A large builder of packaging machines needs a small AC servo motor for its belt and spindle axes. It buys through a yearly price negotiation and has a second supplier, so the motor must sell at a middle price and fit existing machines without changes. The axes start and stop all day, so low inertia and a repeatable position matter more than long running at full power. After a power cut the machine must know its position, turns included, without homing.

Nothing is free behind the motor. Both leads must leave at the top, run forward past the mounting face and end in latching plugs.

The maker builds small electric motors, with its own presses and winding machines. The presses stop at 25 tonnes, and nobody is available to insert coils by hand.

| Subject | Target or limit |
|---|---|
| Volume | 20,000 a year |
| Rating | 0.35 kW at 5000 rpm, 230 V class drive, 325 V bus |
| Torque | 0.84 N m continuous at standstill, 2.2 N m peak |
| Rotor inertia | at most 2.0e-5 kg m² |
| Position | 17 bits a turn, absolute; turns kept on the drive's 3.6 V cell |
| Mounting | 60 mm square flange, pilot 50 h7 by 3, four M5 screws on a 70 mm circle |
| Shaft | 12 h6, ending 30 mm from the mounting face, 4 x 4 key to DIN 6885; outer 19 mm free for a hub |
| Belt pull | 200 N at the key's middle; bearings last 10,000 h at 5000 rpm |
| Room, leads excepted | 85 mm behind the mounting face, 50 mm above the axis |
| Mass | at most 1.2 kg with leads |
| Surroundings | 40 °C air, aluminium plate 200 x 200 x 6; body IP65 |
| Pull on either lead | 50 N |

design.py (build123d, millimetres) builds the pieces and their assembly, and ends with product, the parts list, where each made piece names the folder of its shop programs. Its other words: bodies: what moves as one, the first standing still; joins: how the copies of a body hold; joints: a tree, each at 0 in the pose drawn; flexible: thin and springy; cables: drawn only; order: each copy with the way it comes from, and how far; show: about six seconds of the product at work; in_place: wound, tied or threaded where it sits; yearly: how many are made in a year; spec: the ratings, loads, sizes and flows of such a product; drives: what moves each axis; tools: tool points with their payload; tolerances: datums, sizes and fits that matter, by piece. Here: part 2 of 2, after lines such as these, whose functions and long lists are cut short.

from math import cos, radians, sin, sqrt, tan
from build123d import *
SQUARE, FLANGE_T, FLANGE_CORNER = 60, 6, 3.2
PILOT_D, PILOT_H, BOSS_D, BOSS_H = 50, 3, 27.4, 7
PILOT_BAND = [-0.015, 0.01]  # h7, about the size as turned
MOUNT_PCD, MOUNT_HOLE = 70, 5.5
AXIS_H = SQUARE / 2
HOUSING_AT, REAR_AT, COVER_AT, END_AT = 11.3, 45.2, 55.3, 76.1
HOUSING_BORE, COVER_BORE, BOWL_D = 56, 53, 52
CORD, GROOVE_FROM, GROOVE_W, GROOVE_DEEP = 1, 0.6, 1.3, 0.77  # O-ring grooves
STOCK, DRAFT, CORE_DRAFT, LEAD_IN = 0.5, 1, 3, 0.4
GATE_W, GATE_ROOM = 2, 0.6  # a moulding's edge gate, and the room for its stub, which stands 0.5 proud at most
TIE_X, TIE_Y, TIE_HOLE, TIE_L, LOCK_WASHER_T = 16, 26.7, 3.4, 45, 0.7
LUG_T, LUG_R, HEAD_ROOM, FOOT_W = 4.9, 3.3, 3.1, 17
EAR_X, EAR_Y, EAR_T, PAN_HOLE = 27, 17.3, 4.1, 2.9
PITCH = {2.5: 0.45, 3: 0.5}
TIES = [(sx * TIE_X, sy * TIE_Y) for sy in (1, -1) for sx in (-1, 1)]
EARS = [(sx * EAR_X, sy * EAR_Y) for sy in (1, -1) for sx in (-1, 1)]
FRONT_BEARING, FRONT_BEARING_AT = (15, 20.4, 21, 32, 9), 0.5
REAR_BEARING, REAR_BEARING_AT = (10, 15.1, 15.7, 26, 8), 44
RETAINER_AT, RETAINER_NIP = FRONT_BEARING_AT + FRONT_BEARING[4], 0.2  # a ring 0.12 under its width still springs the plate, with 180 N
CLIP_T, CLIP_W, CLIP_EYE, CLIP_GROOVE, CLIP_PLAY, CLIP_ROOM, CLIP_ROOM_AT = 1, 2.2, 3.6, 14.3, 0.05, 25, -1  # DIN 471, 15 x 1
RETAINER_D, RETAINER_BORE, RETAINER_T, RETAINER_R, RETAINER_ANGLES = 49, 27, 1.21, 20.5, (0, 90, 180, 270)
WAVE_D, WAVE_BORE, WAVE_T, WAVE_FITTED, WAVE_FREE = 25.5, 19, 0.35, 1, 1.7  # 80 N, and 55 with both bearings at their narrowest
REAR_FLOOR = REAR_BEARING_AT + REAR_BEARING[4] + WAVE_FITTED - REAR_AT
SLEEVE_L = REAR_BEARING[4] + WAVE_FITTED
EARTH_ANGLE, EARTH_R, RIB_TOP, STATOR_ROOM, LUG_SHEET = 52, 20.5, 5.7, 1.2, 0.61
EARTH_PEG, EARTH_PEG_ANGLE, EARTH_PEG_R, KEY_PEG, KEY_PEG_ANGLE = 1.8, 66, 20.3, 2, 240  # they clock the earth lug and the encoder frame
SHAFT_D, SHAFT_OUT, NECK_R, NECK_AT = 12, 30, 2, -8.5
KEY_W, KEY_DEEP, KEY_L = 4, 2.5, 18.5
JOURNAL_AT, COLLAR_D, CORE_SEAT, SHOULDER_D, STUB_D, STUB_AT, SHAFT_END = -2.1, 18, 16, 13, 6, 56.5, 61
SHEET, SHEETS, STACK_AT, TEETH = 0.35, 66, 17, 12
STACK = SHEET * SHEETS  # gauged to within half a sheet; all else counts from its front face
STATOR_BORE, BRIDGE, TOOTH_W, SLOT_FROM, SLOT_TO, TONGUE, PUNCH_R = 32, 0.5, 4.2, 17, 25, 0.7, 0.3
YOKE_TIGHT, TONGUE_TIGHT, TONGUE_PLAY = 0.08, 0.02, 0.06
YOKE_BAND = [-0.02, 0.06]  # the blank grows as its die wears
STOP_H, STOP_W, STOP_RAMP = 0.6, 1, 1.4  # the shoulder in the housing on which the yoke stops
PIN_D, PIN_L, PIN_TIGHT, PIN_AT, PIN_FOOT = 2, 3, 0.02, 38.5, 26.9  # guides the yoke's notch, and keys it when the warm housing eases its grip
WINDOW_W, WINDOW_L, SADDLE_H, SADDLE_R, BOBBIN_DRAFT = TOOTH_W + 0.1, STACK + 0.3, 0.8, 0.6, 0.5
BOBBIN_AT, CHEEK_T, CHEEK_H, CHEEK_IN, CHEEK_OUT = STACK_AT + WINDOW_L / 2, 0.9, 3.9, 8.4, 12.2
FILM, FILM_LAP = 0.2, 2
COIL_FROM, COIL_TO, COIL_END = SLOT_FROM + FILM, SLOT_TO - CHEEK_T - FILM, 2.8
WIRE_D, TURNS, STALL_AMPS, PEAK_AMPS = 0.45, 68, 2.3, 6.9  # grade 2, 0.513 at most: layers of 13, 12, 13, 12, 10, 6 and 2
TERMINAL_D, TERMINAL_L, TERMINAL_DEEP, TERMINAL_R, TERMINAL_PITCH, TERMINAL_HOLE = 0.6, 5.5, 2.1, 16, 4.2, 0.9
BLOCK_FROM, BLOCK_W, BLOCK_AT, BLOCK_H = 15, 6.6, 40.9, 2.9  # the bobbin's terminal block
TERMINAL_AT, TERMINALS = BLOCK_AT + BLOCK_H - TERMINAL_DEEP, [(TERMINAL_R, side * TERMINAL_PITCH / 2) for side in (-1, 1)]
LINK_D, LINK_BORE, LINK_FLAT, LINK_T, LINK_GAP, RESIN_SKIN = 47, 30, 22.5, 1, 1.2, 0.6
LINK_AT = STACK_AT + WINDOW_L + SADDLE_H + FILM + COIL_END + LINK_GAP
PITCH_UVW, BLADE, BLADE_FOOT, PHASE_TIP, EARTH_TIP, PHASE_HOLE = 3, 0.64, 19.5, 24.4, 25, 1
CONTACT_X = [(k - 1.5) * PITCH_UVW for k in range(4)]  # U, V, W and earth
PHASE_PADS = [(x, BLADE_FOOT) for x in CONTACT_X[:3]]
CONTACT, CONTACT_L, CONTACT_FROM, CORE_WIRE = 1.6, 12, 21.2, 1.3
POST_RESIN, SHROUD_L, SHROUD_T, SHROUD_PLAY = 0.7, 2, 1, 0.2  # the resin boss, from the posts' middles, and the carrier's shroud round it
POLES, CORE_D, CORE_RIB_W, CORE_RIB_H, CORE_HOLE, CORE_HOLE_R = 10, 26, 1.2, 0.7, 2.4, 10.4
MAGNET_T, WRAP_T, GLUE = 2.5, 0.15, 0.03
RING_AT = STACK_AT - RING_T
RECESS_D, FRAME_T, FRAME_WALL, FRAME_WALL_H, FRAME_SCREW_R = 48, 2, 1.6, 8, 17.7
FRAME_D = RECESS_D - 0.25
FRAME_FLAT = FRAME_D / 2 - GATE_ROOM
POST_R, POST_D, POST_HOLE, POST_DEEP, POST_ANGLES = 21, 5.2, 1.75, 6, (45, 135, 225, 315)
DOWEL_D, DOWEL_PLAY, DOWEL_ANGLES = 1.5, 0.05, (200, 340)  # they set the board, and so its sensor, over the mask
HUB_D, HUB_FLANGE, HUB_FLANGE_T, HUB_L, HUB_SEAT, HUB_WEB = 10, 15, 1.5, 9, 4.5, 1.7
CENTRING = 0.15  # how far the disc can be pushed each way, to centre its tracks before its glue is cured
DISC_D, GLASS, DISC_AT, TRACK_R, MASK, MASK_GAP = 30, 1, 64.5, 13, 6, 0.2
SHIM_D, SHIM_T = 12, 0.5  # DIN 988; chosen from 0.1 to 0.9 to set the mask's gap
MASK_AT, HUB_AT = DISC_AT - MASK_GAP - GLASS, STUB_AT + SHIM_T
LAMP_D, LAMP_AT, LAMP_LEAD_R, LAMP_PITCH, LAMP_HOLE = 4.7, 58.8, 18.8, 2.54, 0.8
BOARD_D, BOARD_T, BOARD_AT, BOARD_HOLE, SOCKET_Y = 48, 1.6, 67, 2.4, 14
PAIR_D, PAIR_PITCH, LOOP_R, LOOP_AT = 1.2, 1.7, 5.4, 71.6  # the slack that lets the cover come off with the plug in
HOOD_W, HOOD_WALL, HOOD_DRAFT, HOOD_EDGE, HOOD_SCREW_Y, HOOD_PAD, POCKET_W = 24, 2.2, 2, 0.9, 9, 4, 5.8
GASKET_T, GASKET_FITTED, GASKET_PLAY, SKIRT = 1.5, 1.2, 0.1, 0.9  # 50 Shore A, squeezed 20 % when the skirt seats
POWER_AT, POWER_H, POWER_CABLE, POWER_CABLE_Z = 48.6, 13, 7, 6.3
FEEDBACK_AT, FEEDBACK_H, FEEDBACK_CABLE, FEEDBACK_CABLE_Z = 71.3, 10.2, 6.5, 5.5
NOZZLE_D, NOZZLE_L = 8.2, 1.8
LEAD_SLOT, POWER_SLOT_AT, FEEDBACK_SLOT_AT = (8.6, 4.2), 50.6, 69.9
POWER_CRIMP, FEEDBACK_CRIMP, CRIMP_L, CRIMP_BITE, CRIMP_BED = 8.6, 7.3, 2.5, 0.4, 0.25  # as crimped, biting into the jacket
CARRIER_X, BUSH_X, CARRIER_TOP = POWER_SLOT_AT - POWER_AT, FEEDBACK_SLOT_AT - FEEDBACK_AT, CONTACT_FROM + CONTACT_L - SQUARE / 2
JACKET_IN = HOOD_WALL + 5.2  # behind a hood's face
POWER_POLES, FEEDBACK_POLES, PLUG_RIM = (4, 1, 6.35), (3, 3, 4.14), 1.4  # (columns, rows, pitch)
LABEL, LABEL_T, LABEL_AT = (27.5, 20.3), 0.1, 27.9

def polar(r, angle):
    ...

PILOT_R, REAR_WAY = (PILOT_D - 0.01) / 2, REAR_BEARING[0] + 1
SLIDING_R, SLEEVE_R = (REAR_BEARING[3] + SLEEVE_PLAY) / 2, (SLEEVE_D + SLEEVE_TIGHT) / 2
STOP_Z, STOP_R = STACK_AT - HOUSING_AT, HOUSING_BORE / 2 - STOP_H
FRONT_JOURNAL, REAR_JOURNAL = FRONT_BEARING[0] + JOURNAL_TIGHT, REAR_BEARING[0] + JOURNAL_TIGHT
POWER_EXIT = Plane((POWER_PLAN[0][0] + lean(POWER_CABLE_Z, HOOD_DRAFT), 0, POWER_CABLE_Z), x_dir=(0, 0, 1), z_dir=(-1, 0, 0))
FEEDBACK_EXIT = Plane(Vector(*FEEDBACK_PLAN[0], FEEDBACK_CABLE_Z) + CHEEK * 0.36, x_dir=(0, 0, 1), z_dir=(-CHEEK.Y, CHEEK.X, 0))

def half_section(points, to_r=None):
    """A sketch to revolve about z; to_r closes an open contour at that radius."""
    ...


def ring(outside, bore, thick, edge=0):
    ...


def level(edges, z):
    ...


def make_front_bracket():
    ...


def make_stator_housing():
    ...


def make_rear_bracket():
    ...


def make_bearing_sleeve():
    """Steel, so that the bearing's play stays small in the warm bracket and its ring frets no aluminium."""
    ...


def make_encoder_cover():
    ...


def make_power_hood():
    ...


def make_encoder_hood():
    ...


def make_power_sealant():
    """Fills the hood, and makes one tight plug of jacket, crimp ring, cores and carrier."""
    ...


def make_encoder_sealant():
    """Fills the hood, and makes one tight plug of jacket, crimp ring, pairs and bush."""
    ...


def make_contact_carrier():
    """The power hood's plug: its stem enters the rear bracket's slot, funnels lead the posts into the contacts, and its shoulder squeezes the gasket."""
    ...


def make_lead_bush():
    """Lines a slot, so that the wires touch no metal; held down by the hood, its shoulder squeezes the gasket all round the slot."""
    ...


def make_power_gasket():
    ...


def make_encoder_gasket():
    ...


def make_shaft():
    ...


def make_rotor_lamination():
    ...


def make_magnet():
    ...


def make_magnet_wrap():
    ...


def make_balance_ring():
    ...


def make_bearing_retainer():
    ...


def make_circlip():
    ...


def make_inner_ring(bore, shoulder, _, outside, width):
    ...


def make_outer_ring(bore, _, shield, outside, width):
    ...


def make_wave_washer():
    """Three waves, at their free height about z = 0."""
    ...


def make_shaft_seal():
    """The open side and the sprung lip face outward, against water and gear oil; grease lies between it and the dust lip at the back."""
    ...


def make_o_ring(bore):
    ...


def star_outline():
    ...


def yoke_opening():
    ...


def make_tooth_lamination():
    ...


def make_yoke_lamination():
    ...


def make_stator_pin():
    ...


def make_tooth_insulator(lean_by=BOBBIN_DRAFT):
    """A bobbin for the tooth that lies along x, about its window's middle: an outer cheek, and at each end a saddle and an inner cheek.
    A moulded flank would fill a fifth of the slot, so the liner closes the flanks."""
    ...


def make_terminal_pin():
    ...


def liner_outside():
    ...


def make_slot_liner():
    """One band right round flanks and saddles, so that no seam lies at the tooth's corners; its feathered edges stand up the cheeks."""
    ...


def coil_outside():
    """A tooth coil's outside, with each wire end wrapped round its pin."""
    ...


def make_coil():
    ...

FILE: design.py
def make_potting():
    """Resin in the slots and over the coils, the connection board and every soldered joint; it steps in to clear spigots and bosses."""
    rear, bore, wall, rim, neck = STACK_AT + STACK, STATOR_BORE / 2, HOUSING_BORE / 2, BOWL_D / 2 - 0.2, LINK_BORE / 2 - 0.25
    front, skin, tips = STACK_AT - CHEEK_H - 0.5, LINK_AT + LINK_T + RESIN_SKIN, TERMINAL_AT + TERMINAL_L + 0.5
    wound, posts = [make_tooth_insulator(lean_by=0), liner_outside(), coil_outside()], make_phase_pin()
    with BuildPart() as resin:
        with BuildSketch(Plane.XY.offset(STACK_AT)):
            add(yoke_opening())
            add(star_outline(), mode=Mode.SUBTRACT)
            with PolarLocations(SLOT_FROM, TEETH):
                Rectangle(SLOT_TO, WINDOW_W + 2 * FILM, align=(Align.MIN, Align.CENTER), mode=Mode.SUBTRACT)
            with PolarLocations(COIL_TO, TEETH):
                Rectangle(SLOT_TO, CHEEK_OUT, align=(Align.MIN, Align.CENTER), mode=Mode.SUBTRACT)
        extrude(amount=STACK)
        revolve(half_section([(bore, STACK_AT), (bore, front), (rim, front), (rim, STACK_AT - STOP_W), (STOP_R, STACK_AT - STOP_W), (STOP_R, STACK_AT)]), Axis.Z)
        revolve(half_section([(bore, rear), (wall, rear), (wall, rear + 1.7), (rim, rear + 1.7), (rim, LINK_AT - 0.6), (LINK_D / 2 + 0.7, LINK_AT + 0.4),
                              (LINK_D / 2 + 0.7, skin), (TERMINAL_R + 1.5, skin), (TERMINAL_R + 1.2, tips), (neck, tips), (neck, BLOCK_AT - 0.2), (bore, BLOCK_AT - 0.2)]), Axis.Z)
        with BuildSketch(Plane((CONTACT_X[1], BLADE_FOOT - 0.45, skin))):  # a boss round the three posts takes the plug's push
            RectangleRounded(2 * (PITCH_UVW + POST_RESIN), 2.1, 0.3)
        extrude(amount=POWER_SLOT_AT + POST_RESIN - skin)
        extrude(link_outline(LINK_AT), LINK_T, mode=Mode.SUBTRACT)
        with Locations(*[(x, 0, 0) for x, _ in PHASE_PADS]):
            add(posts, mode=Mode.SUBTRACT)
        with Locations((0, 0, BOBBIN_AT)):
            with PolarLocations(0, TEETH):
                for piece in wound:
                    add(piece, mode=Mode.SUBTRACT)
        with PolarLocations(0, TEETH):
            with Locations(*[(x, y, TERMINAL_AT) for x, y in TERMINALS]):
                Cylinder(TERMINAL_D / 2, TERMINAL_L, align=(Align.CENTER, Align.CENTER, Align.MIN), mode=Mode.SUBTRACT)
    return resin.part


def link_outline(z=0):
    """The flat clocks the board to the yoke's notch, in the stator's nest."""
    with BuildSketch(Plane.XY.offset(z)) as outline:
        Circle(LINK_D / 2)
        Circle(LINK_BORE / 2, mode=Mode.SUBTRACT)
        with Locations((0, LINK_FLAT)):
            Rectangle(LINK_D, LINK_D, align=(Align.CENTER, Align.MIN), mode=Mode.SUBTRACT)
    return outline.sketch


def make_connection_board():
    with BuildPart() as board:
        extrude(link_outline(), LINK_T)
        with PolarLocations(0, TEETH):
            with Locations(*TERMINALS):
                Hole(TERMINAL_HOLE / 2)
        with Locations(*PHASE_PADS):
            Hole(PHASE_HOLE / 2)
    return board.part


def make_phase_pin():
    """A right-angle post, from the connection board rearward and up to the slot; z counts from the mounting face."""
    with BuildPart() as pin:
        with BuildLine(Plane.YZ):
            FilletPolyline((BLADE_FOOT, LINK_AT), (BLADE_FOOT, POWER_SLOT_AT), (PHASE_TIP, POWER_SLOT_AT), radius=0.5)
        with BuildSketch(Plane((0, BLADE_FOOT, LINK_AT))):
            Rectangle(BLADE, BLADE)
        sweep()
        chamfer(pin.faces().sort_by(Axis.Y)[-1].edges(), 0.2)
    return pin.part


# ---------------------------------------------------------------- encoder

def make_encoder_frame():
    top, mask_seat = BOARD_AT - COVER_AT, MASK_AT - COVER_AT
    with BuildPart() as frame:
        add(ring(FRAME_D, SHIM_D + 2, FRAME_T))  # within this play the mask is centred on the disc's tracks, before the board goes on
        chamfer(level(frame.edges(), 0).sort_by(SortBy.RADIUS)[-1], LEAD_IN)
        with Locations((0, -FRAME_FLAT)):  # a flat keeps the gate's stub off the bracket's bore
            Box(FRAME_D, GATE_ROOM, FRAME_T, align=(Align.CENTER, Align.MAX, Align.MIN), mode=Mode.SUBTRACT)
        # wall and the four posts for the board
        revolve(half_section([(POST_R - FRAME_WALL / 2, FRAME_T), (POST_R - FRAME_WALL / 2 + 0.1, FRAME_WALL_H),
                              (POST_R + FRAME_WALL / 2 - 0.1, FRAME_WALL_H), (POST_R + FRAME_WALL / 2, FRAME_T)]), Axis.Z)
        with Locations(*[(*polar(POST_R, a), top) for a in POST_ANGLES]):
            Cone(POST_D / 2, POST_D / 2 - 0.2, top - FRAME_T, align=(Align.CENTER, Align.CENTER, Align.MAX))
            Cone(POST_HOLE / 2 - 0.06, POST_HOLE / 2, POST_DEEP, align=(Align.CENTER, Align.CENTER, Align.MAX), mode=Mode.SUBTRACT)
        with Locations(*[polar(POST_R, a) for a in POST_ANGLES]):
            Cone(1.4, 1.3, top - POST_DEEP, align=(Align.CENTER, Align.CENTER, Align.MIN), mode=Mode.SUBTRACT)
        # two dowels for the board, and the peg that lets the frame in one way round
        for a in DOWEL_ANGLES:
            with Locations((*polar(POST_R, a), top)):
                Cone(1.5, 1.35, top - FRAME_T, align=(Align.CENTER, Align.CENTER, Align.MAX))
                Cylinder(DOWEL_D / 2, BOARD_T, align=(Align.CENTER, Align.CENTER, Align.MIN))
        chamfer(level(frame.edges(), top + BOARD_T), 0.3)
        with Locations(polar(FRAME_SCREW_R, KEY_PEG_ANGLE - 180)):
            Cone(KEY_PEG / 2 - 0.1, KEY_PEG / 2, 1.5, align=(Align.CENTER, Align.CENTER, Align.MAX))
        # tower with the lamp's well, a channel for its leads, and a nest in whose corner the mask lies
        with BuildSketch(Plane((0, -TRACK_R, FRAME_T))):
            RectangleRounded(MASK + 2.6, MASK + 2.6, 1.5)
        extrude(amount=mask_seat + GLASS / 2 - FRAME_T, taper=DRAFT)
        with BuildSketch(Plane((-MASK / 2, -TRACK_R - MASK / 2, mask_seat))):
            Rectangle(MASK + 0.2, MASK + 0.2, align=Align.MIN)
        extrude(amount=GLASS, mode=Mode.SUBTRACT)
        with Locations((0, -TRACK_R, mask_seat)):
            Cone(LAMP_D / 2 + GLUE, LAMP_D / 2 + 0.1, MASK_AT - LAMP_AT, align=(Align.CENTER, Align.CENTER, Align.MAX), mode=Mode.SUBTRACT)
        with BuildSketch(Plane((0, -TRACK_R - 2, mask_seat + GLASS))):
            Rectangle(LAMP_PITCH + 1, 6)
        extrude(amount=FRAME_T - mask_seat - GLASS, taper=DRAFT, mode=Mode.SUBTRACT)
        with PolarLocations(FRAME_SCREW_R, 2):
            Hole(PAN_HOLE / 2)
    return frame.part


DISC_SEAT = DISC_AT - HUB_AT
HUB_OUTSIDE = [(HUB_D / 2 - 0.3, 0), (HUB_D / 2, 0.3), (HUB_D / 2, DISC_SEAT - HUB_FLANGE_T), (HUB_FLANGE / 2, DISC_SEAT - HUB_FLANGE_T), (HUB_FLANGE / 2, DISC_SEAT),
               (HUB_D / 2 - CENTRING, DISC_SEAT), (HUB_D / 2 - CENTRING, HUB_L - 0.3), (HUB_D / 2 - CENTRING - 0.3, HUB_L)]
HUB_INSIDE = [(STUB_D / 2 + 0.3, 0), (STUB_D / 2, 0.3), (STUB_D / 2, HUB_SEAT), (TIE_HOLE / 2, HUB_SEAT),
              (TIE_HOLE / 2, HUB_SEAT + HUB_WEB), (STUB_D / 2, HUB_SEAT + HUB_WEB), (STUB_D / 2, HUB_L)]


def make_encoder_hub():
    with BuildPart() as hub:
        revolve(half_section(HUB_OUTSIDE + HUB_INSIDE[::-1]), Axis.Z)
    return hub.part


def make_hub_shim():
    return ring(SHIM_D, STUB_D + 0.05, SHIM_T)


def make_code_disc():
    return ring(DISC_D, HUB_D, GLASS, 0.15)


def plate(wide, high, thick, corner):
    with BuildPart() as part:
        with BuildSketch():
            RectangleRounded(wide, high, corner)
        extrude(amount=thick)
    return part.part


def make_encoder_mask():
    return plate(MASK, MASK, GLASS, 0.3)


def make_photo_sensor():
    return plate(5, 5, 1, 0.2)


def make_encoder_board():
    with BuildPart() as board:
        with BuildSketch():
            Circle(BOARD_D / 2)
            with Locations(*[polar(POST_R, a) for a in POST_ANGLES]):
                Circle(BOARD_HOLE / 2, mode=Mode.SUBTRACT)
            with Locations((-LAMP_PITCH / 2, -LAMP_LEAD_R), (LAMP_PITCH / 2, -LAMP_LEAD_R)):
                Circle(LAMP_HOLE / 2, mode=Mode.SUBTRACT)
            with Locations(*[polar(POST_R, a) for a in DOWEL_ANGLES]):
                Circle((DOWEL_D + DOWEL_PLAY) / 2, mode=Mode.SUBTRACT)
        extrude(amount=BOARD_T)
    return board.part


def make_encoder_lamp():
    """A TO-46 can with its lens; the leads are bent out and back to the board."""
    out, up = TRACK_R - LAMP_LEAD_R, BOARD_AT + BOARD_T + 1 - LAMP_AT
    with BuildPart() as lamp:
        Cylinder(LAMP_D / 2, 4.2, align=(Align.CENTER, Align.CENTER, Align.MIN))
        fillet(lamp.edges().sort_by(Axis.Z)[-1], 1.5)
        for x in (-LAMP_PITCH / 2, LAMP_PITCH / 2):
            with BuildLine(Plane.YZ.offset(x)):
                FilletPolyline((0, 0), (0, -1), (out, -1), (out, up), radius=0.6)
            with BuildSketch():
                with Locations((x, 0)):
                    Circle(0.45 / 2)
            sweep()
    return lamp.part


def make_board_socket():
    """Molex PicoBlade, six poles, side entry; the mouth is at y = 0 and faces +y."""
    with BuildPart() as socket:
        Box(9.25, 4.2, 3.4, align=(Align.CENTER, Align.MAX, Align.MIN))
        with Locations((0, -0.6, 0)):
            Box(12.65, 2.2, 0.3, align=(Align.CENTER, Align.MAX, Align.MIN))  # solder tabs
        with Locations((0, 0, 1.8)):
            Box(7.65, 3, 2.2, align=(Align.CENTER, Align.MAX, Align.CENTER), mode=Mode.SUBTRACT)
            Box(8.5, 3, 0.6, align=(Align.CENTER, Align.MAX, Align.MAX), mode=Mode.SUBTRACT)
    return socket.part


def make_board_plug():
    with BuildPart() as plug:
        with Locations((0, 0, 1.8)):
            Box(7.7, 3, 2.2, align=(Align.CENTER, Align.MAX, Align.CENTER))
            Box(8.5, 3, 0.6, align=(Align.CENTER, Align.MAX, Align.MAX))  # keys
            Box(9.25, 1, 3.2, align=(Align.CENTER, Align.MIN, Align.CENTER))
    return plug.part


# ---------------------------------------------------------------- leads, screws and labels

def make_lead_plug(columns, rows, pitch, cable):
    """A latching rectangular plug with its boot, along y from the lead's end."""
    wide, high = columns * pitch + PLUG_RIM, rows * pitch + PLUG_RIM
    with BuildPart() as plug:
        with BuildSketch(Plane.XZ):
            Circle(cable / 2 + 0.3)
        extrude(amount=-8)
        with BuildSketch(Plane.XZ.offset(-8)) as shell:
            Rectangle(wide, high)
            chamfer(shell.vertices().group_by(Axis.Y)[-1], 1.5)  # keying
        extrude(amount=-22)
        with BuildSketch(Plane.XZ.offset(-30)):
            with GridLocations(pitch, pitch, columns, rows):
                Rectangle(pitch - 1.2, pitch - 1.2)
                Rectangle(0.6, 1.2, mode=Mode.SUBTRACT)
        extrude(amount=8, mode=Mode.SUBTRACT)
        with BuildSketch(Plane.YZ):  # latch
            with Locations((0, high / 2)):
                Polygon((28, 0), (27, 2), (22, 2), (20, 3), (20, 2), (13, 2), (13, 1), (25, 1), (25, 0), align=None)
        extrude(amount=2.5, both=True)
    return plug.part


def make_crimp_ring():
    return ring(POWER_CRIMP, POWER_CABLE - CRIMP_BITE, CRIMP_L, 0.2)


def make_feedback_crimp_ring():
    return ring(FEEDBACK_CRIMP, FEEDBACK_CABLE - CRIMP_BITE, CRIMP_L, 0.2)


def make_power_contact():
    """A crimp socket, mouth at z = 0; without its spring leaves and lances"""
    with BuildPart() as contact:
        add(plate(CONTACT, CONTACT, CONTACT_L, 0.4))
        Box(BLADE, BLADE, 5, align=(Align.CENTER, Align.CENTER, Align.MIN), mode=Mode.SUBTRACT)
        with Locations((0, 0, CONTACT_L)):
            Hole(CORE_WIRE / 2, 4)
    return contact.part


def make_earth_lug():
    """A flat lug under the earth screw; its post stands beside the three phase posts, and is longer, so that it makes first."""
    eye, peg, post = polar(EARTH_R, EARTH_ANGLE), polar(EARTH_PEG_R, EARTH_PEG_ANGLE), CONTACT_X[3]
    with BuildPart() as lug:
        with BuildSketch() as outline:
            for centre, r in ((eye, 2.9), (peg, 2), ((post + 0.2, BLADE_FOOT - 0.6), 1)):
                with Locations(centre):
                    Circle(r)
            make_hull()
            with Locations((post, BLADE_FOOT - 0.6)):
                RectangleRounded(BLADE, EARTH_TIP - BLADE_FOOT + 0.6, 0.31, align=(Align.CENTER, Align.MIN))
            fillet(outline.vertices().filter_by(lambda v: abs(abs(v.X - post) - BLADE / 2) < 0.01 and v.Y < CONTACT_FROM), 0.35)
            with Locations(eye):
                Circle(3.2 / 2, mode=Mode.SUBTRACT)
            with Locations(peg):
                Circle(EARTH_PEG / 2 + 0.05, mode=Mode.SUBTRACT)
        extrude(amount=LUG_SHEET)
    return lug.part


def shank(d, length):
    return half_section([(d / 2, 0), (d / 2, 0.12 * d - length), (0.38 * d, -length)], 0)


def make_cap_screw(length):
    """ISO 4762 M3, with a knurled head."""
    with BuildPart() as screw:
        Cylinder(2.75, 3, align=(Align.CENTER, Align.CENTER, Align.MIN))
        fillet(screw.edges().sort_by(Axis.Z)[-1], 0.5)
        with BuildSketch(Plane.XY.offset(0.8)):
            with PolarLocations(3.5, 24, 7.5):
                Circle(0.79)
        extrude(amount=1.5, mode=Mode.SUBTRACT)
        with BuildSketch(Plane.XY.offset(3)):
            RegularPolygon(1.25, 6, major_radius=False)
        extrude(amount=-1.65, mode=Mode.SUBTRACT)
        revolve(shank(3, length), Axis.Z)
    return screw.part


def make_button_screw():
    """ISO 7380 M2.5 x 6."""
    with BuildPart() as screw:
        with BuildSketch(Plane.XZ):
            with BuildLine():
                Polyline((0.95, 1.4), (0, 1.4), (0, 0), (2.35, 0), (2.35, 0.2))
                RadiusArc((0.95, 1.4), (2.35, 0.2), 2.8)
            make_face()
        revolve(axis=Axis.Z)
        with BuildSketch(Plane.XY.offset(1.4)):
            RegularPolygon(0.75, 6, major_radius=False)
        extrude(amount=-1, mode=Mode.SUBTRACT)
        revolve(shank(2.5, 6), Axis.Z)
    return screw.part


def make_pan_screw(d, length, head, high):
    with BuildPart() as screw:
        Cylinder(head / 2, high, align=(Align.CENTER, Align.CENTER, Align.MIN))
        fillet(screw.edges().sort_by(Axis.Z)[-1], 0.65 * high)
        for angle in (0, 90):  # cross recess
            with BuildSketch(Plane.XZ.rotated((0, 0, angle))):
                Polygon((-0.3 * head, high), (-0.1 * head, 0.3 * high), (0.1 * head, 0.3 * high), (0.3 * head, high), align=None)
            extrude(amount=0.12 * d, both=True, mode=Mode.SUBTRACT)
        revolve(shank(d, length), Axis.Z)
    return screw.part


def make_lock_washer():
    with BuildPart() as washer:
        add(ring(5.6, 3.1, LOCK_WASHER_T, 0.12))
        Box(4, 0.3, 4, rotation=(25, 0, 0), align=(Align.MIN, Align.CENTER, Align.CENTER), mode=Mode.SUBTRACT)
    return washer.part


def make_label():
    return plate(*LABEL, LABEL_T, 0.6)


# ---------------------------------------------------------------- assembly

def at(z, x=0, y=0, turn=0):
    """The place z behind the mounting face, x to the far side of the axis and y above it."""
    return Location(Plane.YZ.shift_origin((0, 0, AXIS_H))) * Pos(x, y, z) * Rot(0, 0, turn)


def in_encoder(z, y=0):
    """A place in the encoder, which stands with its optics up and its socket down."""
    return at(z, turn=180) * Pos(0, y, 0)


FLIP = Rot(180, 0, 0)
TOOTH_ANGLES = [k * 360 / TEETH for k in range(TEETH)]
POWER_HOOD, ENCODER_HOOD = Pos(POWER_AT, 0, SQUARE), Pos(FEEDBACK_AT, 0, SQUARE)
EARTH = at(REAR_AT + RIB_TOP - LUG_SHEET, *polar(EARTH_R, EARTH_ANGLE)) * FLIP
POWER_PLUG, FEEDBACK_PLUG = [(x, y, (rows * pitch + PLUG_RIM) / 2) for x, y, (_, rows, pitch) in ((-112, -16, POWER_POLES), (-108, 16, FEEDBACK_POLES))]

if __name__ == "__main__":
    tooth_sheet, yoke_sheet, rotor_sheet = make_tooth_lamination(), make_yoke_lamination(), make_rotor_lamination()
    insulator, liner, coil, magnet = make_tooth_insulator(), make_slot_liner(), make_coil(), make_magnet()
    balance_ring, housing_o_ring, label = make_balance_ring(), make_o_ring(HOUSING_BORE), make_label()
    terminal_pin, phase_pin, contact = make_terminal_pin(), make_phase_pin(), make_power_contact()
    tie_screw, button_screw, lock_washer = make_cap_screw(TIE_L), make_button_screw(), make_lock_washer()
    long_pan, short_pan, board_screw = make_pan_screw(2.5, 8, 4.5, 1.7), make_pan_screw(2.5, 6, 4.5, 1.7), make_pan_screw(2.2, 6.5, 4.2, 1.8)
    assembly = Compound(children=[
        at(0) * make_front_bracket(),  # Front bracket-1
        at(HOUSING_AT) * make_stator_housing(),  # Stator housing-1
        at(REAR_AT) * make_rear_bracket(),  # Rear bracket-1
        at(COVER_AT) * make_encoder_cover(),  # Encoder cover-1
        POWER_HOOD * make_power_hood(),  # Power hood-1
        ENCODER_HOOD * make_encoder_hood(),  # Encoder hood-1
        Pos(POWER_SLOT_AT, 0, SQUARE) * make_power_gasket(),  # Power gasket-1
        ENCODER_HOOD * make_encoder_gasket(),  # Encoder gasket-1
        Pos(FEEDBACK_SLOT_AT, 0, SQUARE + GASKET_FITTED) * make_lead_bush(),  # Lead bush-1
        Pos(POWER_SLOT_AT, 0, SQUARE) * make_contact_carrier(),  # Contact carrier-1
        *[Pos(POWER_SLOT_AT, y, AXIS_H + CONTACT_FROM) * contact for y in CONTACT_X],  # Power contact
        at(0) * make_shaft(),  # Shaft-1
        *[at(STACK_AT + k * SHEET) * rotor_sheet for k in range(SHEETS)],  # Rotor lamination
        *[at(STACK_AT, turn=k * 360 / POLES) * magnet for k in range(POLES)],  # Magnet
        at(STACK_AT) * make_magnet_wrap(),  # Magnet wrap-1
        *[at(z) * balance_ring for z in (RING_AT, STACK_AT + STACK)],  # Balance ring
        at(FRONT_BEARING_AT) * make_inner_ring(*FRONT_BEARING),  # Front bearing inner ring-1
        at(FRONT_BEARING_AT) * make_outer_ring(*FRONT_BEARING),  # Front bearing outer ring-1
        at(REAR_BEARING_AT) * make_inner_ring(*REAR_BEARING),  # Rear bearing inner ring-1
        at(REAR_BEARING_AT) * make_outer_ring(*REAR_BEARING),  # Rear bearing outer ring-1
        at(REAR_BEARING_AT) * make_bearing_sleeve(),  # Bearing sleeve-1
        at(FRONT_BEARING_AT - CLIP_T) * make_circlip(),  # Circlip-1
        at(RETAINER_AT) * make_bearing_retainer(),  # Bearing retainer-1
        *[at(RETAINER_AT + RETAINER_T, *polar(RETAINER_R, a)) * button_screw for a in RETAINER_ANGLES],  # Retainer screw
        at(REAR_AT + REAR_FLOOR - WAVE_FITTED / 2) * make_wave_washer(),  # Wave washer-1
        at(-BOSS_H) * make_shaft_seal(),  # Shaft seal-1
        *[at(z) * housing_o_ring for z in (HOUSING_AT + GROOVE_FROM + GROOVE_W / 2, REAR_AT - GROOVE_FROM - GROOVE_W / 2)],  # Housing O-ring
        at(COVER_AT + GROOVE_FROM + GROOVE_W / 2) * make_o_ring(COVER_BORE),  # Cover O-ring-1
        *[at(STACK_AT + k * SHEET) * tooth_sheet for k in range(SHEETS)],  # Tooth lamination
        *[at(STACK_AT + k * SHEET) * yoke_sheet for k in range(SHEETS)],  # Yoke lamination
        *[at(BOBBIN_AT, turn=a) * insulator for a in TOOTH_ANGLES],  # Tooth insulator
        *[at(BOBBIN_AT, turn=a) * liner for a in TOOTH_ANGLES],  # Slot liner
        *[at(BOBBIN_AT, turn=a) * coil for a in TOOTH_ANGLES],  # Coil

        *[at(TERMINAL_AT, turn=a) * Pos(x, y) * terminal_pin for a in TOOTH_ANGLES for x, y in TERMINALS],  # Terminal pin
        Pos(PIN_AT, 0, AXIS_H + PIN_FOOT) * make_stator_pin(),  # Stator pin-1
        at(0) * make_potting(),  # Potting-1
        at(LINK_AT) * make_connection_board(),  # Connection board-1
        *[at(0, x) * phase_pin for x, _ in PHASE_PADS],  # Phase pin
        at(REAR_AT + RIB_TOP - LUG_SHEET) * make_earth_lug(),  # Earth lug-1
        EARTH * Pos(0, 0, LOCK_WASHER_T) * make_pan_screw(3, 5, 5.5, 2),  # Earth screw-1
        *[at(REAR_AT + LUG_T, x, y) * lock_washer for x, y in TIES],  # Lock washer
        EARTH * lock_washer,  # Lock washer-5
        *[at(REAR_AT + LUG_T + LOCK_WASHER_T, x, y) * tie_screw for x, y in TIES],  # Tie screw
        in_encoder(COVER_AT) * make_encoder_frame(),  # Encoder frame-1
        *[at(COVER_AT + FRAME_T, x) * short_pan for x in (-FRAME_SCREW_R, FRAME_SCREW_R)],  # Frame screw
        in_encoder(LAMP_AT, -TRACK_R) * make_encoder_lamp(),  # Encoder LED-1
        in_encoder(MASK_AT, -TRACK_R) * make_encoder_mask(),  # Encoder mask-1
        at(STUB_AT) * make_hub_shim(),  # Hub shim-1
        at(HUB_AT) * make_encoder_hub(),  # Encoder hub-1
        at(DISC_AT) * make_code_disc(),  # Code disc-1
        at(HUB_AT + HUB_SEAT + HUB_WEB) * make_cap_screw(8),  # Hub screw-1
        in_encoder(BOARD_AT) * make_encoder_board(),  # Encoder board-1
        in_encoder(BOARD_AT, -TRACK_R) * FLIP * make_photo_sensor(),  # Photo sensor-1
        in_encoder(BOARD_AT + BOARD_T, SOCKET_Y) * make_board_socket(),  # Board socket-1
        in_encoder(BOARD_AT + BOARD_T, SOCKET_Y) * make_board_plug(),  # Board plug-1
        *[at(BOARD_AT + BOARD_T, *polar(POST_R, a)) * board_screw for a in POST_ANGLES],  # Board screw
        *[at(COVER_AT + EAR_T, x, y) * long_pan for x, y in EARS],  # Cover screw
        *[place * Pos(0, y, HOOD_PAD) * long_pan for place in (POWER_HOOD, ENCODER_HOOD) for y in (-HOOD_SCREW_Y, HOOD_SCREW_Y)],  # Hood screw
        POWER_HOOD * Location(POWER_EXIT.offset(-HOOD_WALL - CRIMP_BED)) * FLIP * make_crimp_ring(),  # Crimp ring-1
        ENCODER_HOOD * Location(FEEDBACK_EXIT.offset(-HOOD_WALL - CRIMP_BED)) * FLIP * make_feedback_crimp_ring(),  # Feedback crimp ring-1
        POWER_HOOD * make_power_sealant(),  # Power sealant-1
        ENCODER_HOOD * make_encoder_sealant(),  # Encoder sealant-1
        Pos(*POWER_PLUG) * Rot(0, 0, 90) * make_lead_plug(*POWER_POLES, POWER_CABLE),  # Power plug-1
        Pos(*FEEDBACK_PLUG) * Rot(0, 0, 90) * make_lead_plug(*FEEDBACK_POLES, FEEDBACK_CABLE),  # Feedback plug-1
        *[Pos(LABEL_AT, 0, AXIS_H) * Rot(side, 0, 0) * Pos(0, 0, SQUARE / 2) * label for side in (90, -90)],  # Label
    ])


def copies(name, count, first=1):
    return [f"{name}-{k}" for k in range(first, first + count)]


def bonded(name):
    """A stack's laminations, each bonded to the next by its varnish."""
    sheets = copies(name, SHEETS)
    return [[a, b, "glue"] for a, b in zip(sheets, sheets[1:])]


def put(names, way, travel):
    return {"put": [names] if isinstance(names, str) else names, "from": way, "travel": travel}


def stack(group, name):
    first, *rest = copies(name, SHEETS)
    return {"group": group, "steps": [{"put": [first]}, *[put(sheet, REAR, 5) for sheet in rest]]}


def lead(d, finish, *points):
    """A cable through points, each (place) or (place, direction)."""
    return {"d": d, "finish": finish, "through": [["stator", *[list(v) for v in point]] for point in points]}


def power_core(colour, y, above):
    """A core of the power lead, from the jacket's end to its contact."""
    start = POWER_END + Vector(0, y / 2, above)
    return lead(CORE_WIRE, f"{colour} plastic", (start, REAR), ((POWER_SLOT_AT, y, SQUARE + CARRIER_TOP), BELOW), ((POWER_SLOT_AT, y, SQUARE + CARRIER_TOP - 3), BELOW))


def feedback_pair(colour, y):
    loop_z = AXIS_H - SOCKET_Y - 1
    return lead(PAIR_D, f"{colour} plastic", (FEEDBACK_END + FEEDBACK_EXIT.y_dir * y, -FEEDBACK_WAY), ((FEEDBACK_SLOT_AT, y, SQUARE + 1.5), BELOW),
                ((FEEDBACK_SLOT_AT, y, SQUARE - 4.5), BELOW), ((LOOP_AT, 2 * LOOP_R + y, AXIS_H + 2), BELOW), ((LOOP_AT, 2 * LOOP_R + y, loop_z), BELOW),
                ((LOOP_AT - 0.7, LOOP_R, loop_z - LOOP_R - y), (-0.15, -1, 0)), ((BOARD_AT + BOARD_T + 1.8, -y, loop_z), ABOVE))


def bought_screw(kind, d, length, locked=True):
    return {"bought": f"{kind} M{d}x{length}" + ", pre-coated with threadlocker" * locked, "material": "steel", "finish": "nickel",
            "threads": [{"male": True, "d": d, "pitch": PITCH[d], "from": [0, 0, 0], "to": [0, 0, -length]}]}


FRONT, REAR, ABOVE, BELOW = [-1, 0, 0], [1, 0, 0], [0, 0, 1], [0, 0, -1]
POWER_END = POWER_HOOD.position + POWER_EXIT.offset(-JACKET_IN).origin
FEEDBACK_END, FEEDBACK_WAY = ENCODER_HOOD.position + FEEDBACK_EXIT.offset(-JACKET_IN).origin, FEEDBACK_EXIT.z_dir
CAST, BLACK, PAN_HEAD = "aluminium A380", "#1c1b1d plastic", "cross recess pan head screw JIS B 1111"
CORE_SHEET = "electrical steel M270-35A"  # bought with its insulating bonding varnish; stacks are gauged, clamped and baked

product = {
    "name": "AC servo motor, 60 mm flange, 0.35 kW",
    "yearly": 20000,
    "pieces": {
        "Front bracket": {"folder": "front_bracket", "material": CAST, "finish": "cast aluminium"},
        "Stator housing": {"folder": "stator_housing", "material": "aluminium 6063-T6", "finish": "#141416 paint"},
        "Rear bracket": {"folder": "rear_bracket", "material": CAST, "finish": "cast aluminium"},
        "Encoder cover": {"folder": "encoder_cover", "material": CAST, "finish": "cast aluminium"},
        "Power hood": {"folder": "power_hood", "material": "PBT-GF30 V0", "finish": BLACK},
        "Encoder hood": {"folder": "encoder_hood", "material": "PBT-GF30 V0", "finish": BLACK},
        "Power gasket": {"folder": "power_gasket", "material": "rubber NBR", "finish": "black rubber"},
        "Encoder gasket": {"folder": "encoder_gasket", "material": "rubber NBR", "finish": "black rubber"},
        "Lead bush": {"folder": "lead_bush", "material": "PBT-GF30 V0", "finish": BLACK},
        "Contact carrier": {"folder": "contact_carrier", "material": "PBT-GF30 V0", "finish": BLACK},
        "Earth lug": {"folder": "earth_lug", "material": "brass C260", "finish": "tin"},
        "Bearing sleeve": {"folder": "bearing_sleeve", "material": "steel C45", "finish": "steel"},
        "Shaft": {"folder": "shaft", "material": "steel C45", "finish": "steel"},
        "Rotor lamination": {"folder": "rotor_lamination", "material": CORE_SHEET, "finish": "steel"},
        "Tooth lamination": {"folder": "tooth_lamination", "material": CORE_SHEET, "finish": "steel"},
        "Yoke lamination": {"folder": "yoke_lamination", "material": CORE_SHEET, "finish": "steel"},
        "Balance ring": {"folder": "balance_ring", "material": "brass C260", "finish": "brass"},
        "Bearing retainer": {"folder": "bearing_retainer", "material": "galvanised steel DX51D", "finish": "zinc steel"},
        "Tooth insulator": {"folder": "tooth_insulator", "material": "PBT-GF30 V0", "finish": "#e8e4d8 plastic"},
        "Connection board": {"folder": "connection_board", "material": "FR4", "finish": "green plastic"},
        "Encoder frame": {"folder": "encoder_frame", "material": "PPS-GF40", "finish": BLACK},
        "Encoder hub": {"folder": "encoder_hub", "material": "aluminium 6061-T6", "finish": "aluminium"},
        "Encoder board": {"folder": "encoder_board", "material": "FR4", "finish": "green plastic"},
        "Coil": {"bought": f"enamelled copper wire {WIRE_D} mm, {TURNS} turns: stator coil of the 230 V motor, 0.5 ohm", "material": "copper", "finish": "copper", "grams": 6.5},
        "Slot liner": {"bought": f"feathered slot liner tape {FILM}, polyester film and fleece, class F", "material": "PET", "finish": "white plastic", "grams": 0.2},
        "Potting": {"bought": "epoxy potting resin, class F", "material": "epoxy", "finish": "clear", "grams": 18},
        "Power sealant": {"bought": "polyurethane potting resin", "material": "polyurethane", "finish": BLACK, "grams": 2.2},
        "Encoder sealant": {"bought": "polyurethane potting resin", "material": "polyurethane", "finish": BLACK, "grams": 0.7},
        "Magnet": {"bought": f"NdFeB N42SH arc magnet 2.5 x 8 x {STACK:g} for motor rotors", "material": "NdFeB", "finish": "nickel", "grams": 3.2},
        "Magnet wrap": {"bought": "resin-bonded glass banding tape 0.15 x 23", "material": "glass fibre", "finish": "#cfc7a5 plastic", "grams": 0.6},
        "Front bearing inner ring": {"bought": "BEARING 6002"},
        "Front bearing outer ring": {"bought": "BEARING 6002"},
        "Rear bearing inner ring": {"bought": "BEARING 6000"},
        "Rear bearing outer ring": {"bought": "BEARING 6000"},
        "Circlip": {"bought": "circlip DIN 471 15 x 1", "material": "spring steel", "finish": "blackened steel", "grams": 0.7, "flexible": True},
        "Stator pin": {"bought": f"dowel pin DIN 7 {PIN_D} m6 x {PIN_L}", "material": "steel", "finish": "steel"},
        "Hub shim": {"bought": "shim washer DIN 988 6 x 12 x 0.5", "material": "steel", "finish": "steel"},
        "Wave washer": {"bought": f"wave spring washer {WAVE_D} x {WAVE_BORE} x {WAVE_T}, preload 80 N", "material": "spring steel", "finish": "blackened steel", "grams": 0.6, "flexible": True},
        "Shaft seal": {"bought": "rotary shaft lip seal 14 x 24 x 5 NBR, with dust lip, greased", "material": "rubber NBR", "finish": "black rubber", "grams": 3},
        "Housing O-ring": {"bought": "ORING 54x1", "material": "rubber NBR"},
        "Cover O-ring": {"bought": "ORING 51x1", "material": "rubber NBR"},
        "Code disc": {"bought": "chrome-on-glass nonius code disc 30 x 10 x 1", "material": "glass", "finish": "clear", "grams": 1.6},
        "Encoder mask": {"bought": "chrome-on-glass reticle 6 x 6 x 1", "material": "glass", "finish": "clear", "grams": 0.1},
        "Encoder LED": {"bought": "infrared LED 850 nm 20 mA, TO-46 with lens", "finish": "nickel", "grams": 0.3},
        "Photo sensor": {"bought": "nonius photodiode array, optical QFN 5 x 5, 3.3 V", "finish": BLACK, "grams": 0.1},
        "Board socket": {"bought": "socket Molex PicoBlade 53261-0671, 105 C", "material": "PA6", "finish": "#e8e4d8 plastic", "grams": 0.2},
        "Board plug": {"bought": "plug Molex PicoBlade 51021-0600, 105 C", "material": "PA6", "finish": "white plastic", "grams": 0.1},
        "Power plug": {"bought": "latching plug, 4 poles, pitch 6.35, 600 V 15 A, with boot", "material": "PA6", "finish": BLACK, "grams": 10},
        "Feedback plug": {"bought": "latching plug, 9 poles, pitch 4.14, with boot", "material": "PA6", "finish": BLACK, "grams": 7},
        "Crimp ring": {"bought": "strain relief crimp ring for 7 mm cable", "material": "brass", "finish": "brass", "grams": 0.5},
        "Feedback crimp ring": {"bought": "strain relief crimp ring for 6.5 mm cable", "material": "brass", "finish": "brass", "grams": 0.25},
        "Power contact": {"bought": "crimp socket contact Molex Micro-Fit 43030, 0.5 mm2, 600 V 7 A", "material": "phosphor bronze", "finish": "tin", "grams": 0.07},
        "Phase pin": {"bought": f"right-angle header post {BLADE} square, 600 V 7 A", "material": "brass", "finish": "tin", "grams": 0.03},
        "Terminal pin": {"bought": f"barbed bobbin terminal pin {TERMINAL_D} x {TERMINAL_L}", "material": "phosphor bronze", "finish": "tin", "grams": 0.014},
        "Label": {"bought": "self-adhesive polyester label", "material": "PET", "finish": "#d8d4d2 plastic", "grams": 0.1},
        "Tie screw": {"bought": f"ISO4762 M3x{TIE_L}", "finish": "nickel"},
        "Lock washer": {"bought": "spring lock washer for M3 cap screws", "material": "spring steel", "finish": "nickel", "grams": 0.1},
        "Hub screw": bought_screw("socket cap screw ISO 4762", 3, 8),
        "Board screw": {"bought": "TAPPING 2.2x6.5"},
        "Cover screw": bought_screw(PAN_HEAD, 2.5, 8),
        "Hood screw": bought_screw(PAN_HEAD, 2.5, 8),
        "Retainer screw": bought_screw("socket button head screw ISO 7380", 2.5, 6),
        "Frame screw": bought_screw(PAN_HEAD, 2.5, 6),
        "Earth screw": bought_screw(PAN_HEAD, 3, 5, locked=False),
    },
    "bodies": {
        "stator": ["Front bracket-1"],
        "rotor": ["Shaft-1", *copies("Rotor lamination", SHEETS), *copies("Magnet", POLES), "Magnet wrap-1", *copies("Balance ring", 2),
                  "Front bearing inner ring-1", "Circlip-1", "Rear bearing inner ring-1", "Hub shim-1", "Encoder hub-1", "Code disc-1", "Hub screw-1"],
    },
    "joins": [
        *bonded("Rotor lamination"), *[[sheet, "Shaft-1", "press"] for sheet in copies("Rotor lamination", SHEETS) + copies("Balance ring", 2)],
        *[[magnet, end, "glue"] for magnet in copies("Magnet", POLES) for end in copies("Balance ring", 2)],
        *[["Magnet wrap-1", magnet, "glue"] for magnet in copies("Magnet", POLES)],
        ["Front bearing inner ring-1", "Shaft-1", "press"], ["Rear bearing inner ring-1", "Shaft-1", "press"],
        ["Circlip-1", "Shaft-1", "snap"], ["Shaft seal-1", "Front bracket-1", "press"], ["Stator pin-1", "Stator housing-1", "press"],
        ["Bearing sleeve-1", "Rear bracket-1", "press"],
        *bonded("Tooth lamination"), *bonded("Yoke lamination"),
        *[[f"Tooth lamination-{k + 1}", f"Yoke lamination-{k + 1}", "press"] for k in range(SHEETS)],
        *[[sheet, "Stator housing-1", "press"] for sheet in copies("Yoke lamination", SHEETS)],  # the housing is shrunk on
        *[[f"Coil-{k + 1}", f"{name}-{k + 1}", "tie"] for name in ("Tooth insulator", "Slot liner") for k in range(TEETH)],
        *[[f"Terminal pin-{k + 1}", f"{name}-{k // 2 + 1}", join] for name, join in (("Tooth insulator", "press"), ("Coil", "solder")) for k in range(2 * TEETH)],
        *[["Potting-1", piece, "glue"] for piece in copies("Coil", TEETH) + ["Tooth lamination-1", f"Tooth lamination-{SHEETS}", "Stator housing-1", "Connection board-1"]],
        *[[pin, "Connection board-1", "solder"] for pin in copies("Terminal pin", 2 * TEETH) + copies("Phase pin", 3)],
        ["Code disc-1", "Encoder hub-1", "glue"], ["Encoder mask-1", "Encoder frame-1", "glue"], ["Encoder LED-1", "Encoder frame-1", "glue"],
        *[[part, "Encoder board-1", "solder"] for part in ("Encoder LED-1", "Photo sensor-1", "Board socket-1")],
        ["Board plug-1", "Board socket-1", "press"],  # a friction lock that fingers undo
        # each ring is crimped on its lead's jacket, and bears on the hood's wall
        *[["Power sealant-1", piece, "glue"] for piece in ("Power hood-1", "Crimp ring-1", "Contact carrier-1")],  # the resin shuts the contacts in
        *[["Encoder sealant-1", piece, "glue"] for piece in ("Encoder hood-1", "Feedback crimp ring-1", "Lead bush-1")],
        *[[label, "Stator housing-1", "glue"] for label in copies("Label", 2)],
    ],
    "joints": [{"name": "shaft", "type": "hinge", "on": "stator", "moves": "rotor", "at": [0, 0, AXIS_H], "axis": REAR}],
    # 12 slots, 10 poles, four coils a phase in star, no gearing. With the magnets at 100 C: 0.37 N m/A, back EMF 106 V at 5000 rpm,
    # and 190 V for peak torque there. The winding's 43 W at stall leave by the flange, which needs a mounting plate of 200 x 200 x 6.
    # In 40 C air the frame then reaches 95 C; the encoder's plug bears 105 C and its chips 125 C.
    # Its controller, which runs warmer than frame and plug, reports overheating to the drive when it reads 110 C.
    "drives": [{"joint": "shaft", "by": ["Coil-1", "Magnet-1"], "rated": 0.84, "peak": 2.2, "speed": 30000, "brake": False}],
    "tools": [{"on": "Shaft-1", "at": [-SHAFT_OUT, 0, AXIS_H], "payload_kg": 0}],  # a motor is rated by torque and shaft load, not by payload
    # Rails, all from the servo drive in its cabinet, which also holds the fuses, the overload trip and the stop circuit:
    #   U, V, W: 230 V inverter, STALL_AMPS and PEAK_AMPS; power plug, cores of 0.5 mm2, power contacts, phase pins, connection board, terminal pins, coils
    #   earth: power plug, green core, power contact, earth lug on the rear bracket; bare joint faces and screws carry it on
    #   5 V 0.1 A, battery 3.6 V and the RS-485 pair: feedback plug, three pairs, board plug, encoder board; the braid ends on a pole of the feedback plug
    #   3.3 V: regulator on the encoder board, for controller and transceiver, and pulsed on the battery
    "cables": [
        lead(POWER_CABLE, "black rubber", (POWER_END, FRONT), (POWER_END - Vector(JACKET_IN + 4, 0, 0), FRONT), ((14, -2, 66), (-1, -0.17, 0.06)),
             ((-6, -5, 69.4), (-1, -0.16, 0.21)), ((-31, -9, 75.2), (-1, -0.2, 0.24)), ((-63, -13, 68), (-1, -0.1, -0.9)),
             ((-77, -15, 38), (-0.25, 0, -1)), ((-89, -16, 14), (-1, 0, -0.9)), (POWER_PLUG, FRONT)),
        lead(FEEDBACK_CABLE, "black rubber", (FEEDBACK_END, FEEDBACK_WAY), (FEEDBACK_END + FEEDBACK_WAY * (JACKET_IN + NOZZLE_L), FEEDBACK_WAY),
             ((44, 19.5, 65.6), (-1, 0, 0.06)), ((12, 17, 66.9), (-1, -0.06, -0.03)), ((-35, 16, 61.4), (-1, 0, -0.2)), ((-70, 16, 32), (-0.6, 0, -1)), (FEEDBACK_PLUG, FRONT)),
        *[power_core(colour, y, above) for colour, y, above in zip(("red", "white", "black", "green"), CONTACT_X, (0, 1.6, 1.6, 0))],
        *[feedback_pair(colour, k * PAIR_PITCH) for colour, k in (("red", -1), ("blue", 0), ("brown", 1))],
    ],
    "order": [
        # the stacks are built on mandrels that line up their ribs, teeth and grooves
        stack("rotor core", "Rotor lamination"), stack("star", "Tooth lamination"), stack("yoke", "Yoke lamination"),
        # the core is pressed on once, over the knurl; the rotor is magnetised, and balanced by drilling its rings, before the bearings go on
        {"group": "rotor", "steps": [
            {"put": ["Shaft-1"]}, put("Balance ring-1", REAR, 50), put("@rotor core", REAR, 50),
            put(copies("Magnet", POLES), REAR, 50), put("Balance ring-2", REAR, 30), {"put": ["Magnet wrap-1"], "in_place": "wound"},
            put("Bearing retainer-1", FRONT, 45), put(["Front bearing inner ring-1", "Front bearing outer ring-1"], FRONT, 45), put("Circlip-1", FRONT, 35),
            put(["Rear bearing inner ring-1", "Rear bearing outer ring-1"], REAR, 20)]},
        # each bobbin is taped and wound in layers on a mandrel, off the star; its wire ends are wrapped on its pins and dip-soldered
        *[{"group": f"bobbin {k}", "steps": [
            {"put": [f"Tooth insulator-{k}"]}, put(copies("Terminal pin", 2, 2 * k - 1), REAR, 5),
            {"put": [f"Slot liner-{k}"], "in_place": "wound"}, {"put": [f"Coil-{k}"], "in_place": "wound"}]} for k in range(1, TEETH + 1)],
        {"group": "housing", "steps": [{"put": ["Stator housing-1"]}, put("Stator pin-1", ABOVE, 5)]},
        {"group": "links", "steps": [{"put": ["Connection board-1"]}, put(copies("Phase pin", 3), REAR, 5)]},
        # the yoke goes on hot, up to the bobbins' ledges; so does the housing, along its pin and up to its shoulder; the resin is poured under vacuum
        {"group": "wound stator", "steps": [
            {"put": ["@star"]}, *[put(f"@bobbin {k}", [0, *polar(1, a)], 12) for k, a in enumerate(TOOTH_ANGLES, 1)],
            put("@yoke", REAR, 35), put("@housing", FRONT, 40), put("@links", REAR, 10), {"put": ["Potting-1"], "in_place": "poured"}]},
        # the sleeve is bored to size and washed as soon as it is pressed in
        {"group": "rear end", "steps": [
            {"put": ["Rear bracket-1"]}, put("Bearing sleeve-1", FRONT, 15), put("Housing O-ring-2", FRONT, 6), put("Cover O-ring-1", REAR, 6),
            put("Earth lug-1", FRONT, 15), put("Lock washer-5", FRONT, 15), put("Earth screw-1", FRONT, 20), put("Wave washer-1", FRONT, 15)]},
        {"group": "optics", "steps": [{"put": ["Encoder frame-1"]}, put("Encoder LED-1", REAR, 15), put("Encoder mask-1", REAR, 10)]},
        {"group": "board", "steps": [{"put": ["Encoder board-1"]}, put("Photo sensor-1", FRONT, 5), put("Board socket-1", REAR, 5)]},
        # ring and contacts are crimped on the bench, with the hood pushed along its lead; the lead is drawn back, and the hood filled upside down
        {"group": "contacts", "steps": [{"put": ["Contact carrier-1"]}, put(copies("Power contact", 4), ABOVE, 15)]},
        {"group": "power lead", "steps": [
            {"put": ["Power hood-1"]}, put("Crimp ring-1", BELOW, 15), put("@contacts", BELOW, 10), {"put": ["Power sealant-1"], "in_place": "poured"},
            put("Power gasket-1", BELOW, 15)]},
        {"group": "feedback lead", "steps": [
            {"put": ["Encoder hood-1"]}, put("Feedback crimp ring-1", BELOW, 12), put("Lead bush-1", BELOW, 10), {"put": ["Encoder sealant-1"], "in_place": "poured"}]},
        # the board plug passes through gasket and slot, and hangs out of the cover on its pairs
        {"group": "cover", "steps": [
            {"put": ["Encoder cover-1"]}, put("Encoder gasket-1", ABOVE, 5), put("@feedback lead", ABOVE, 15), put(copies("Hood screw", 2, 3), ABOVE, 20)]},
        {"put": ["Front bracket-1"]}, put("Housing O-ring-1", REAR, 6), put("@rotor", REAR, 50), put(copies("Retainer screw", 4), REAR, 60),
        # a jig guides the stator past the magnets; the power lead plugs on to the closed motor
        put("@wound stator", REAR, 55), put("@rear end", REAR, 25), put(copies("Lock washer", 4), REAR, 15), put(copies("Tie screw", 4), REAR, 60),
        put("@power lead", ABOVE, 15), put(copies("Hood screw", 2), ABOVE, 20),
        put("@optics", REAR, 10), put("Hub shim-1", REAR, 15), put("Encoder hub-1", REAR, 15), put("Hub screw-1", REAR, 15),
        # under a camera, on the turning shaft, the disc is pushed until its tracks run true to 0.002, and its glue is cured by light;
        # the frame is then pushed until the mask lies over the tracks, and only now screwed down
        put("Code disc-1", REAR, 5), put(copies("Frame screw", 2), REAR, 20), put("@board", REAR, 10), put(copies("Board screw", 4), REAR, 12),
        put("Board plug-1", BELOW, 12), put("@cover", REAR, 25), put(copies("Cover screw", 4), REAR, 30),
        put("Shaft seal-1", FRONT, 35), put("Label-1", [0, -1, 0], 5), put("Label-2", [0, 1, 0], 5), put(["Power plug-1", "Feedback plug-1"], ABOVE, 20),
        # last, the encoder stores its error against a master over one turn, and as its zero the angle at which direct current holds the rotor
    ],
    "tolerances": {
        "Bearing sleeve": {"features": [{"at": [SLEEVE_R, 0, SLEEVE_L / 2], "size": "js6"}]},
        # js5 about the journals as drawn is k5 on the bearings' bores
        "Shaft": {"features": [{"at": [FRONT_JOURNAL / 2, 0, FRONT_BEARING_AT + FRONT_BEARING[4] / 2], "size": "js5"},
                               {"at": [REAR_JOURNAL / 2, 0, REAR_BEARING_AT + REAR_BEARING[4] / 2], "size": "js5"},
                               {"at": [SHAFT_D / 2, 0, KEY_L / 2 - SHAFT_OUT], "size": "h6"}]},
        "Front bracket": {"features": [{"at": [PILOT_R, 0, -PILOT_H / 2], "size": PILOT_BAND}]},
        "Stator housing": {"features": [{"at": [HOUSING_BORE / 2, 0, STOP_Z + STACK / 2], "size": "H7"}]},
        "Yoke lamination": {"features": [{"at": [(HOUSING_BORE + YOKE_TIGHT) / 2, 0, SHEET / 2], "size": YOKE_BAND}]},
    },
    "show": [{"move": {"shaft": 90}, "seconds": 0.7}, {"move": {"shaft": 180}, "seconds": 0.7}, {"move": {"shaft": -90}, "seconds": 1},
             {"move": {"shaft": 1440}, "seconds": 3.6, "steady": True}],
    "spec": {
        "grams": 1000, "volts": 230, "watts": 350, "ip": 65,  # the mass is a round figure, with both leads; IP65 is the body's, not the plugs'
        "mates": [["Front bracket-1", f"PCD {MOUNT_PCD}"]],
        # peak torque, and an estimate of a belt's pull at the middle of the keyway
        "loads": [{"joint": "shaft", "newton_metres": 2.2}, {"on": "Shaft-1", "newtons": 200, "way": BELOW, "at": [-SHAFT_OUT + KEY_L / 2, 0, AXIS_H]}],
    },
}
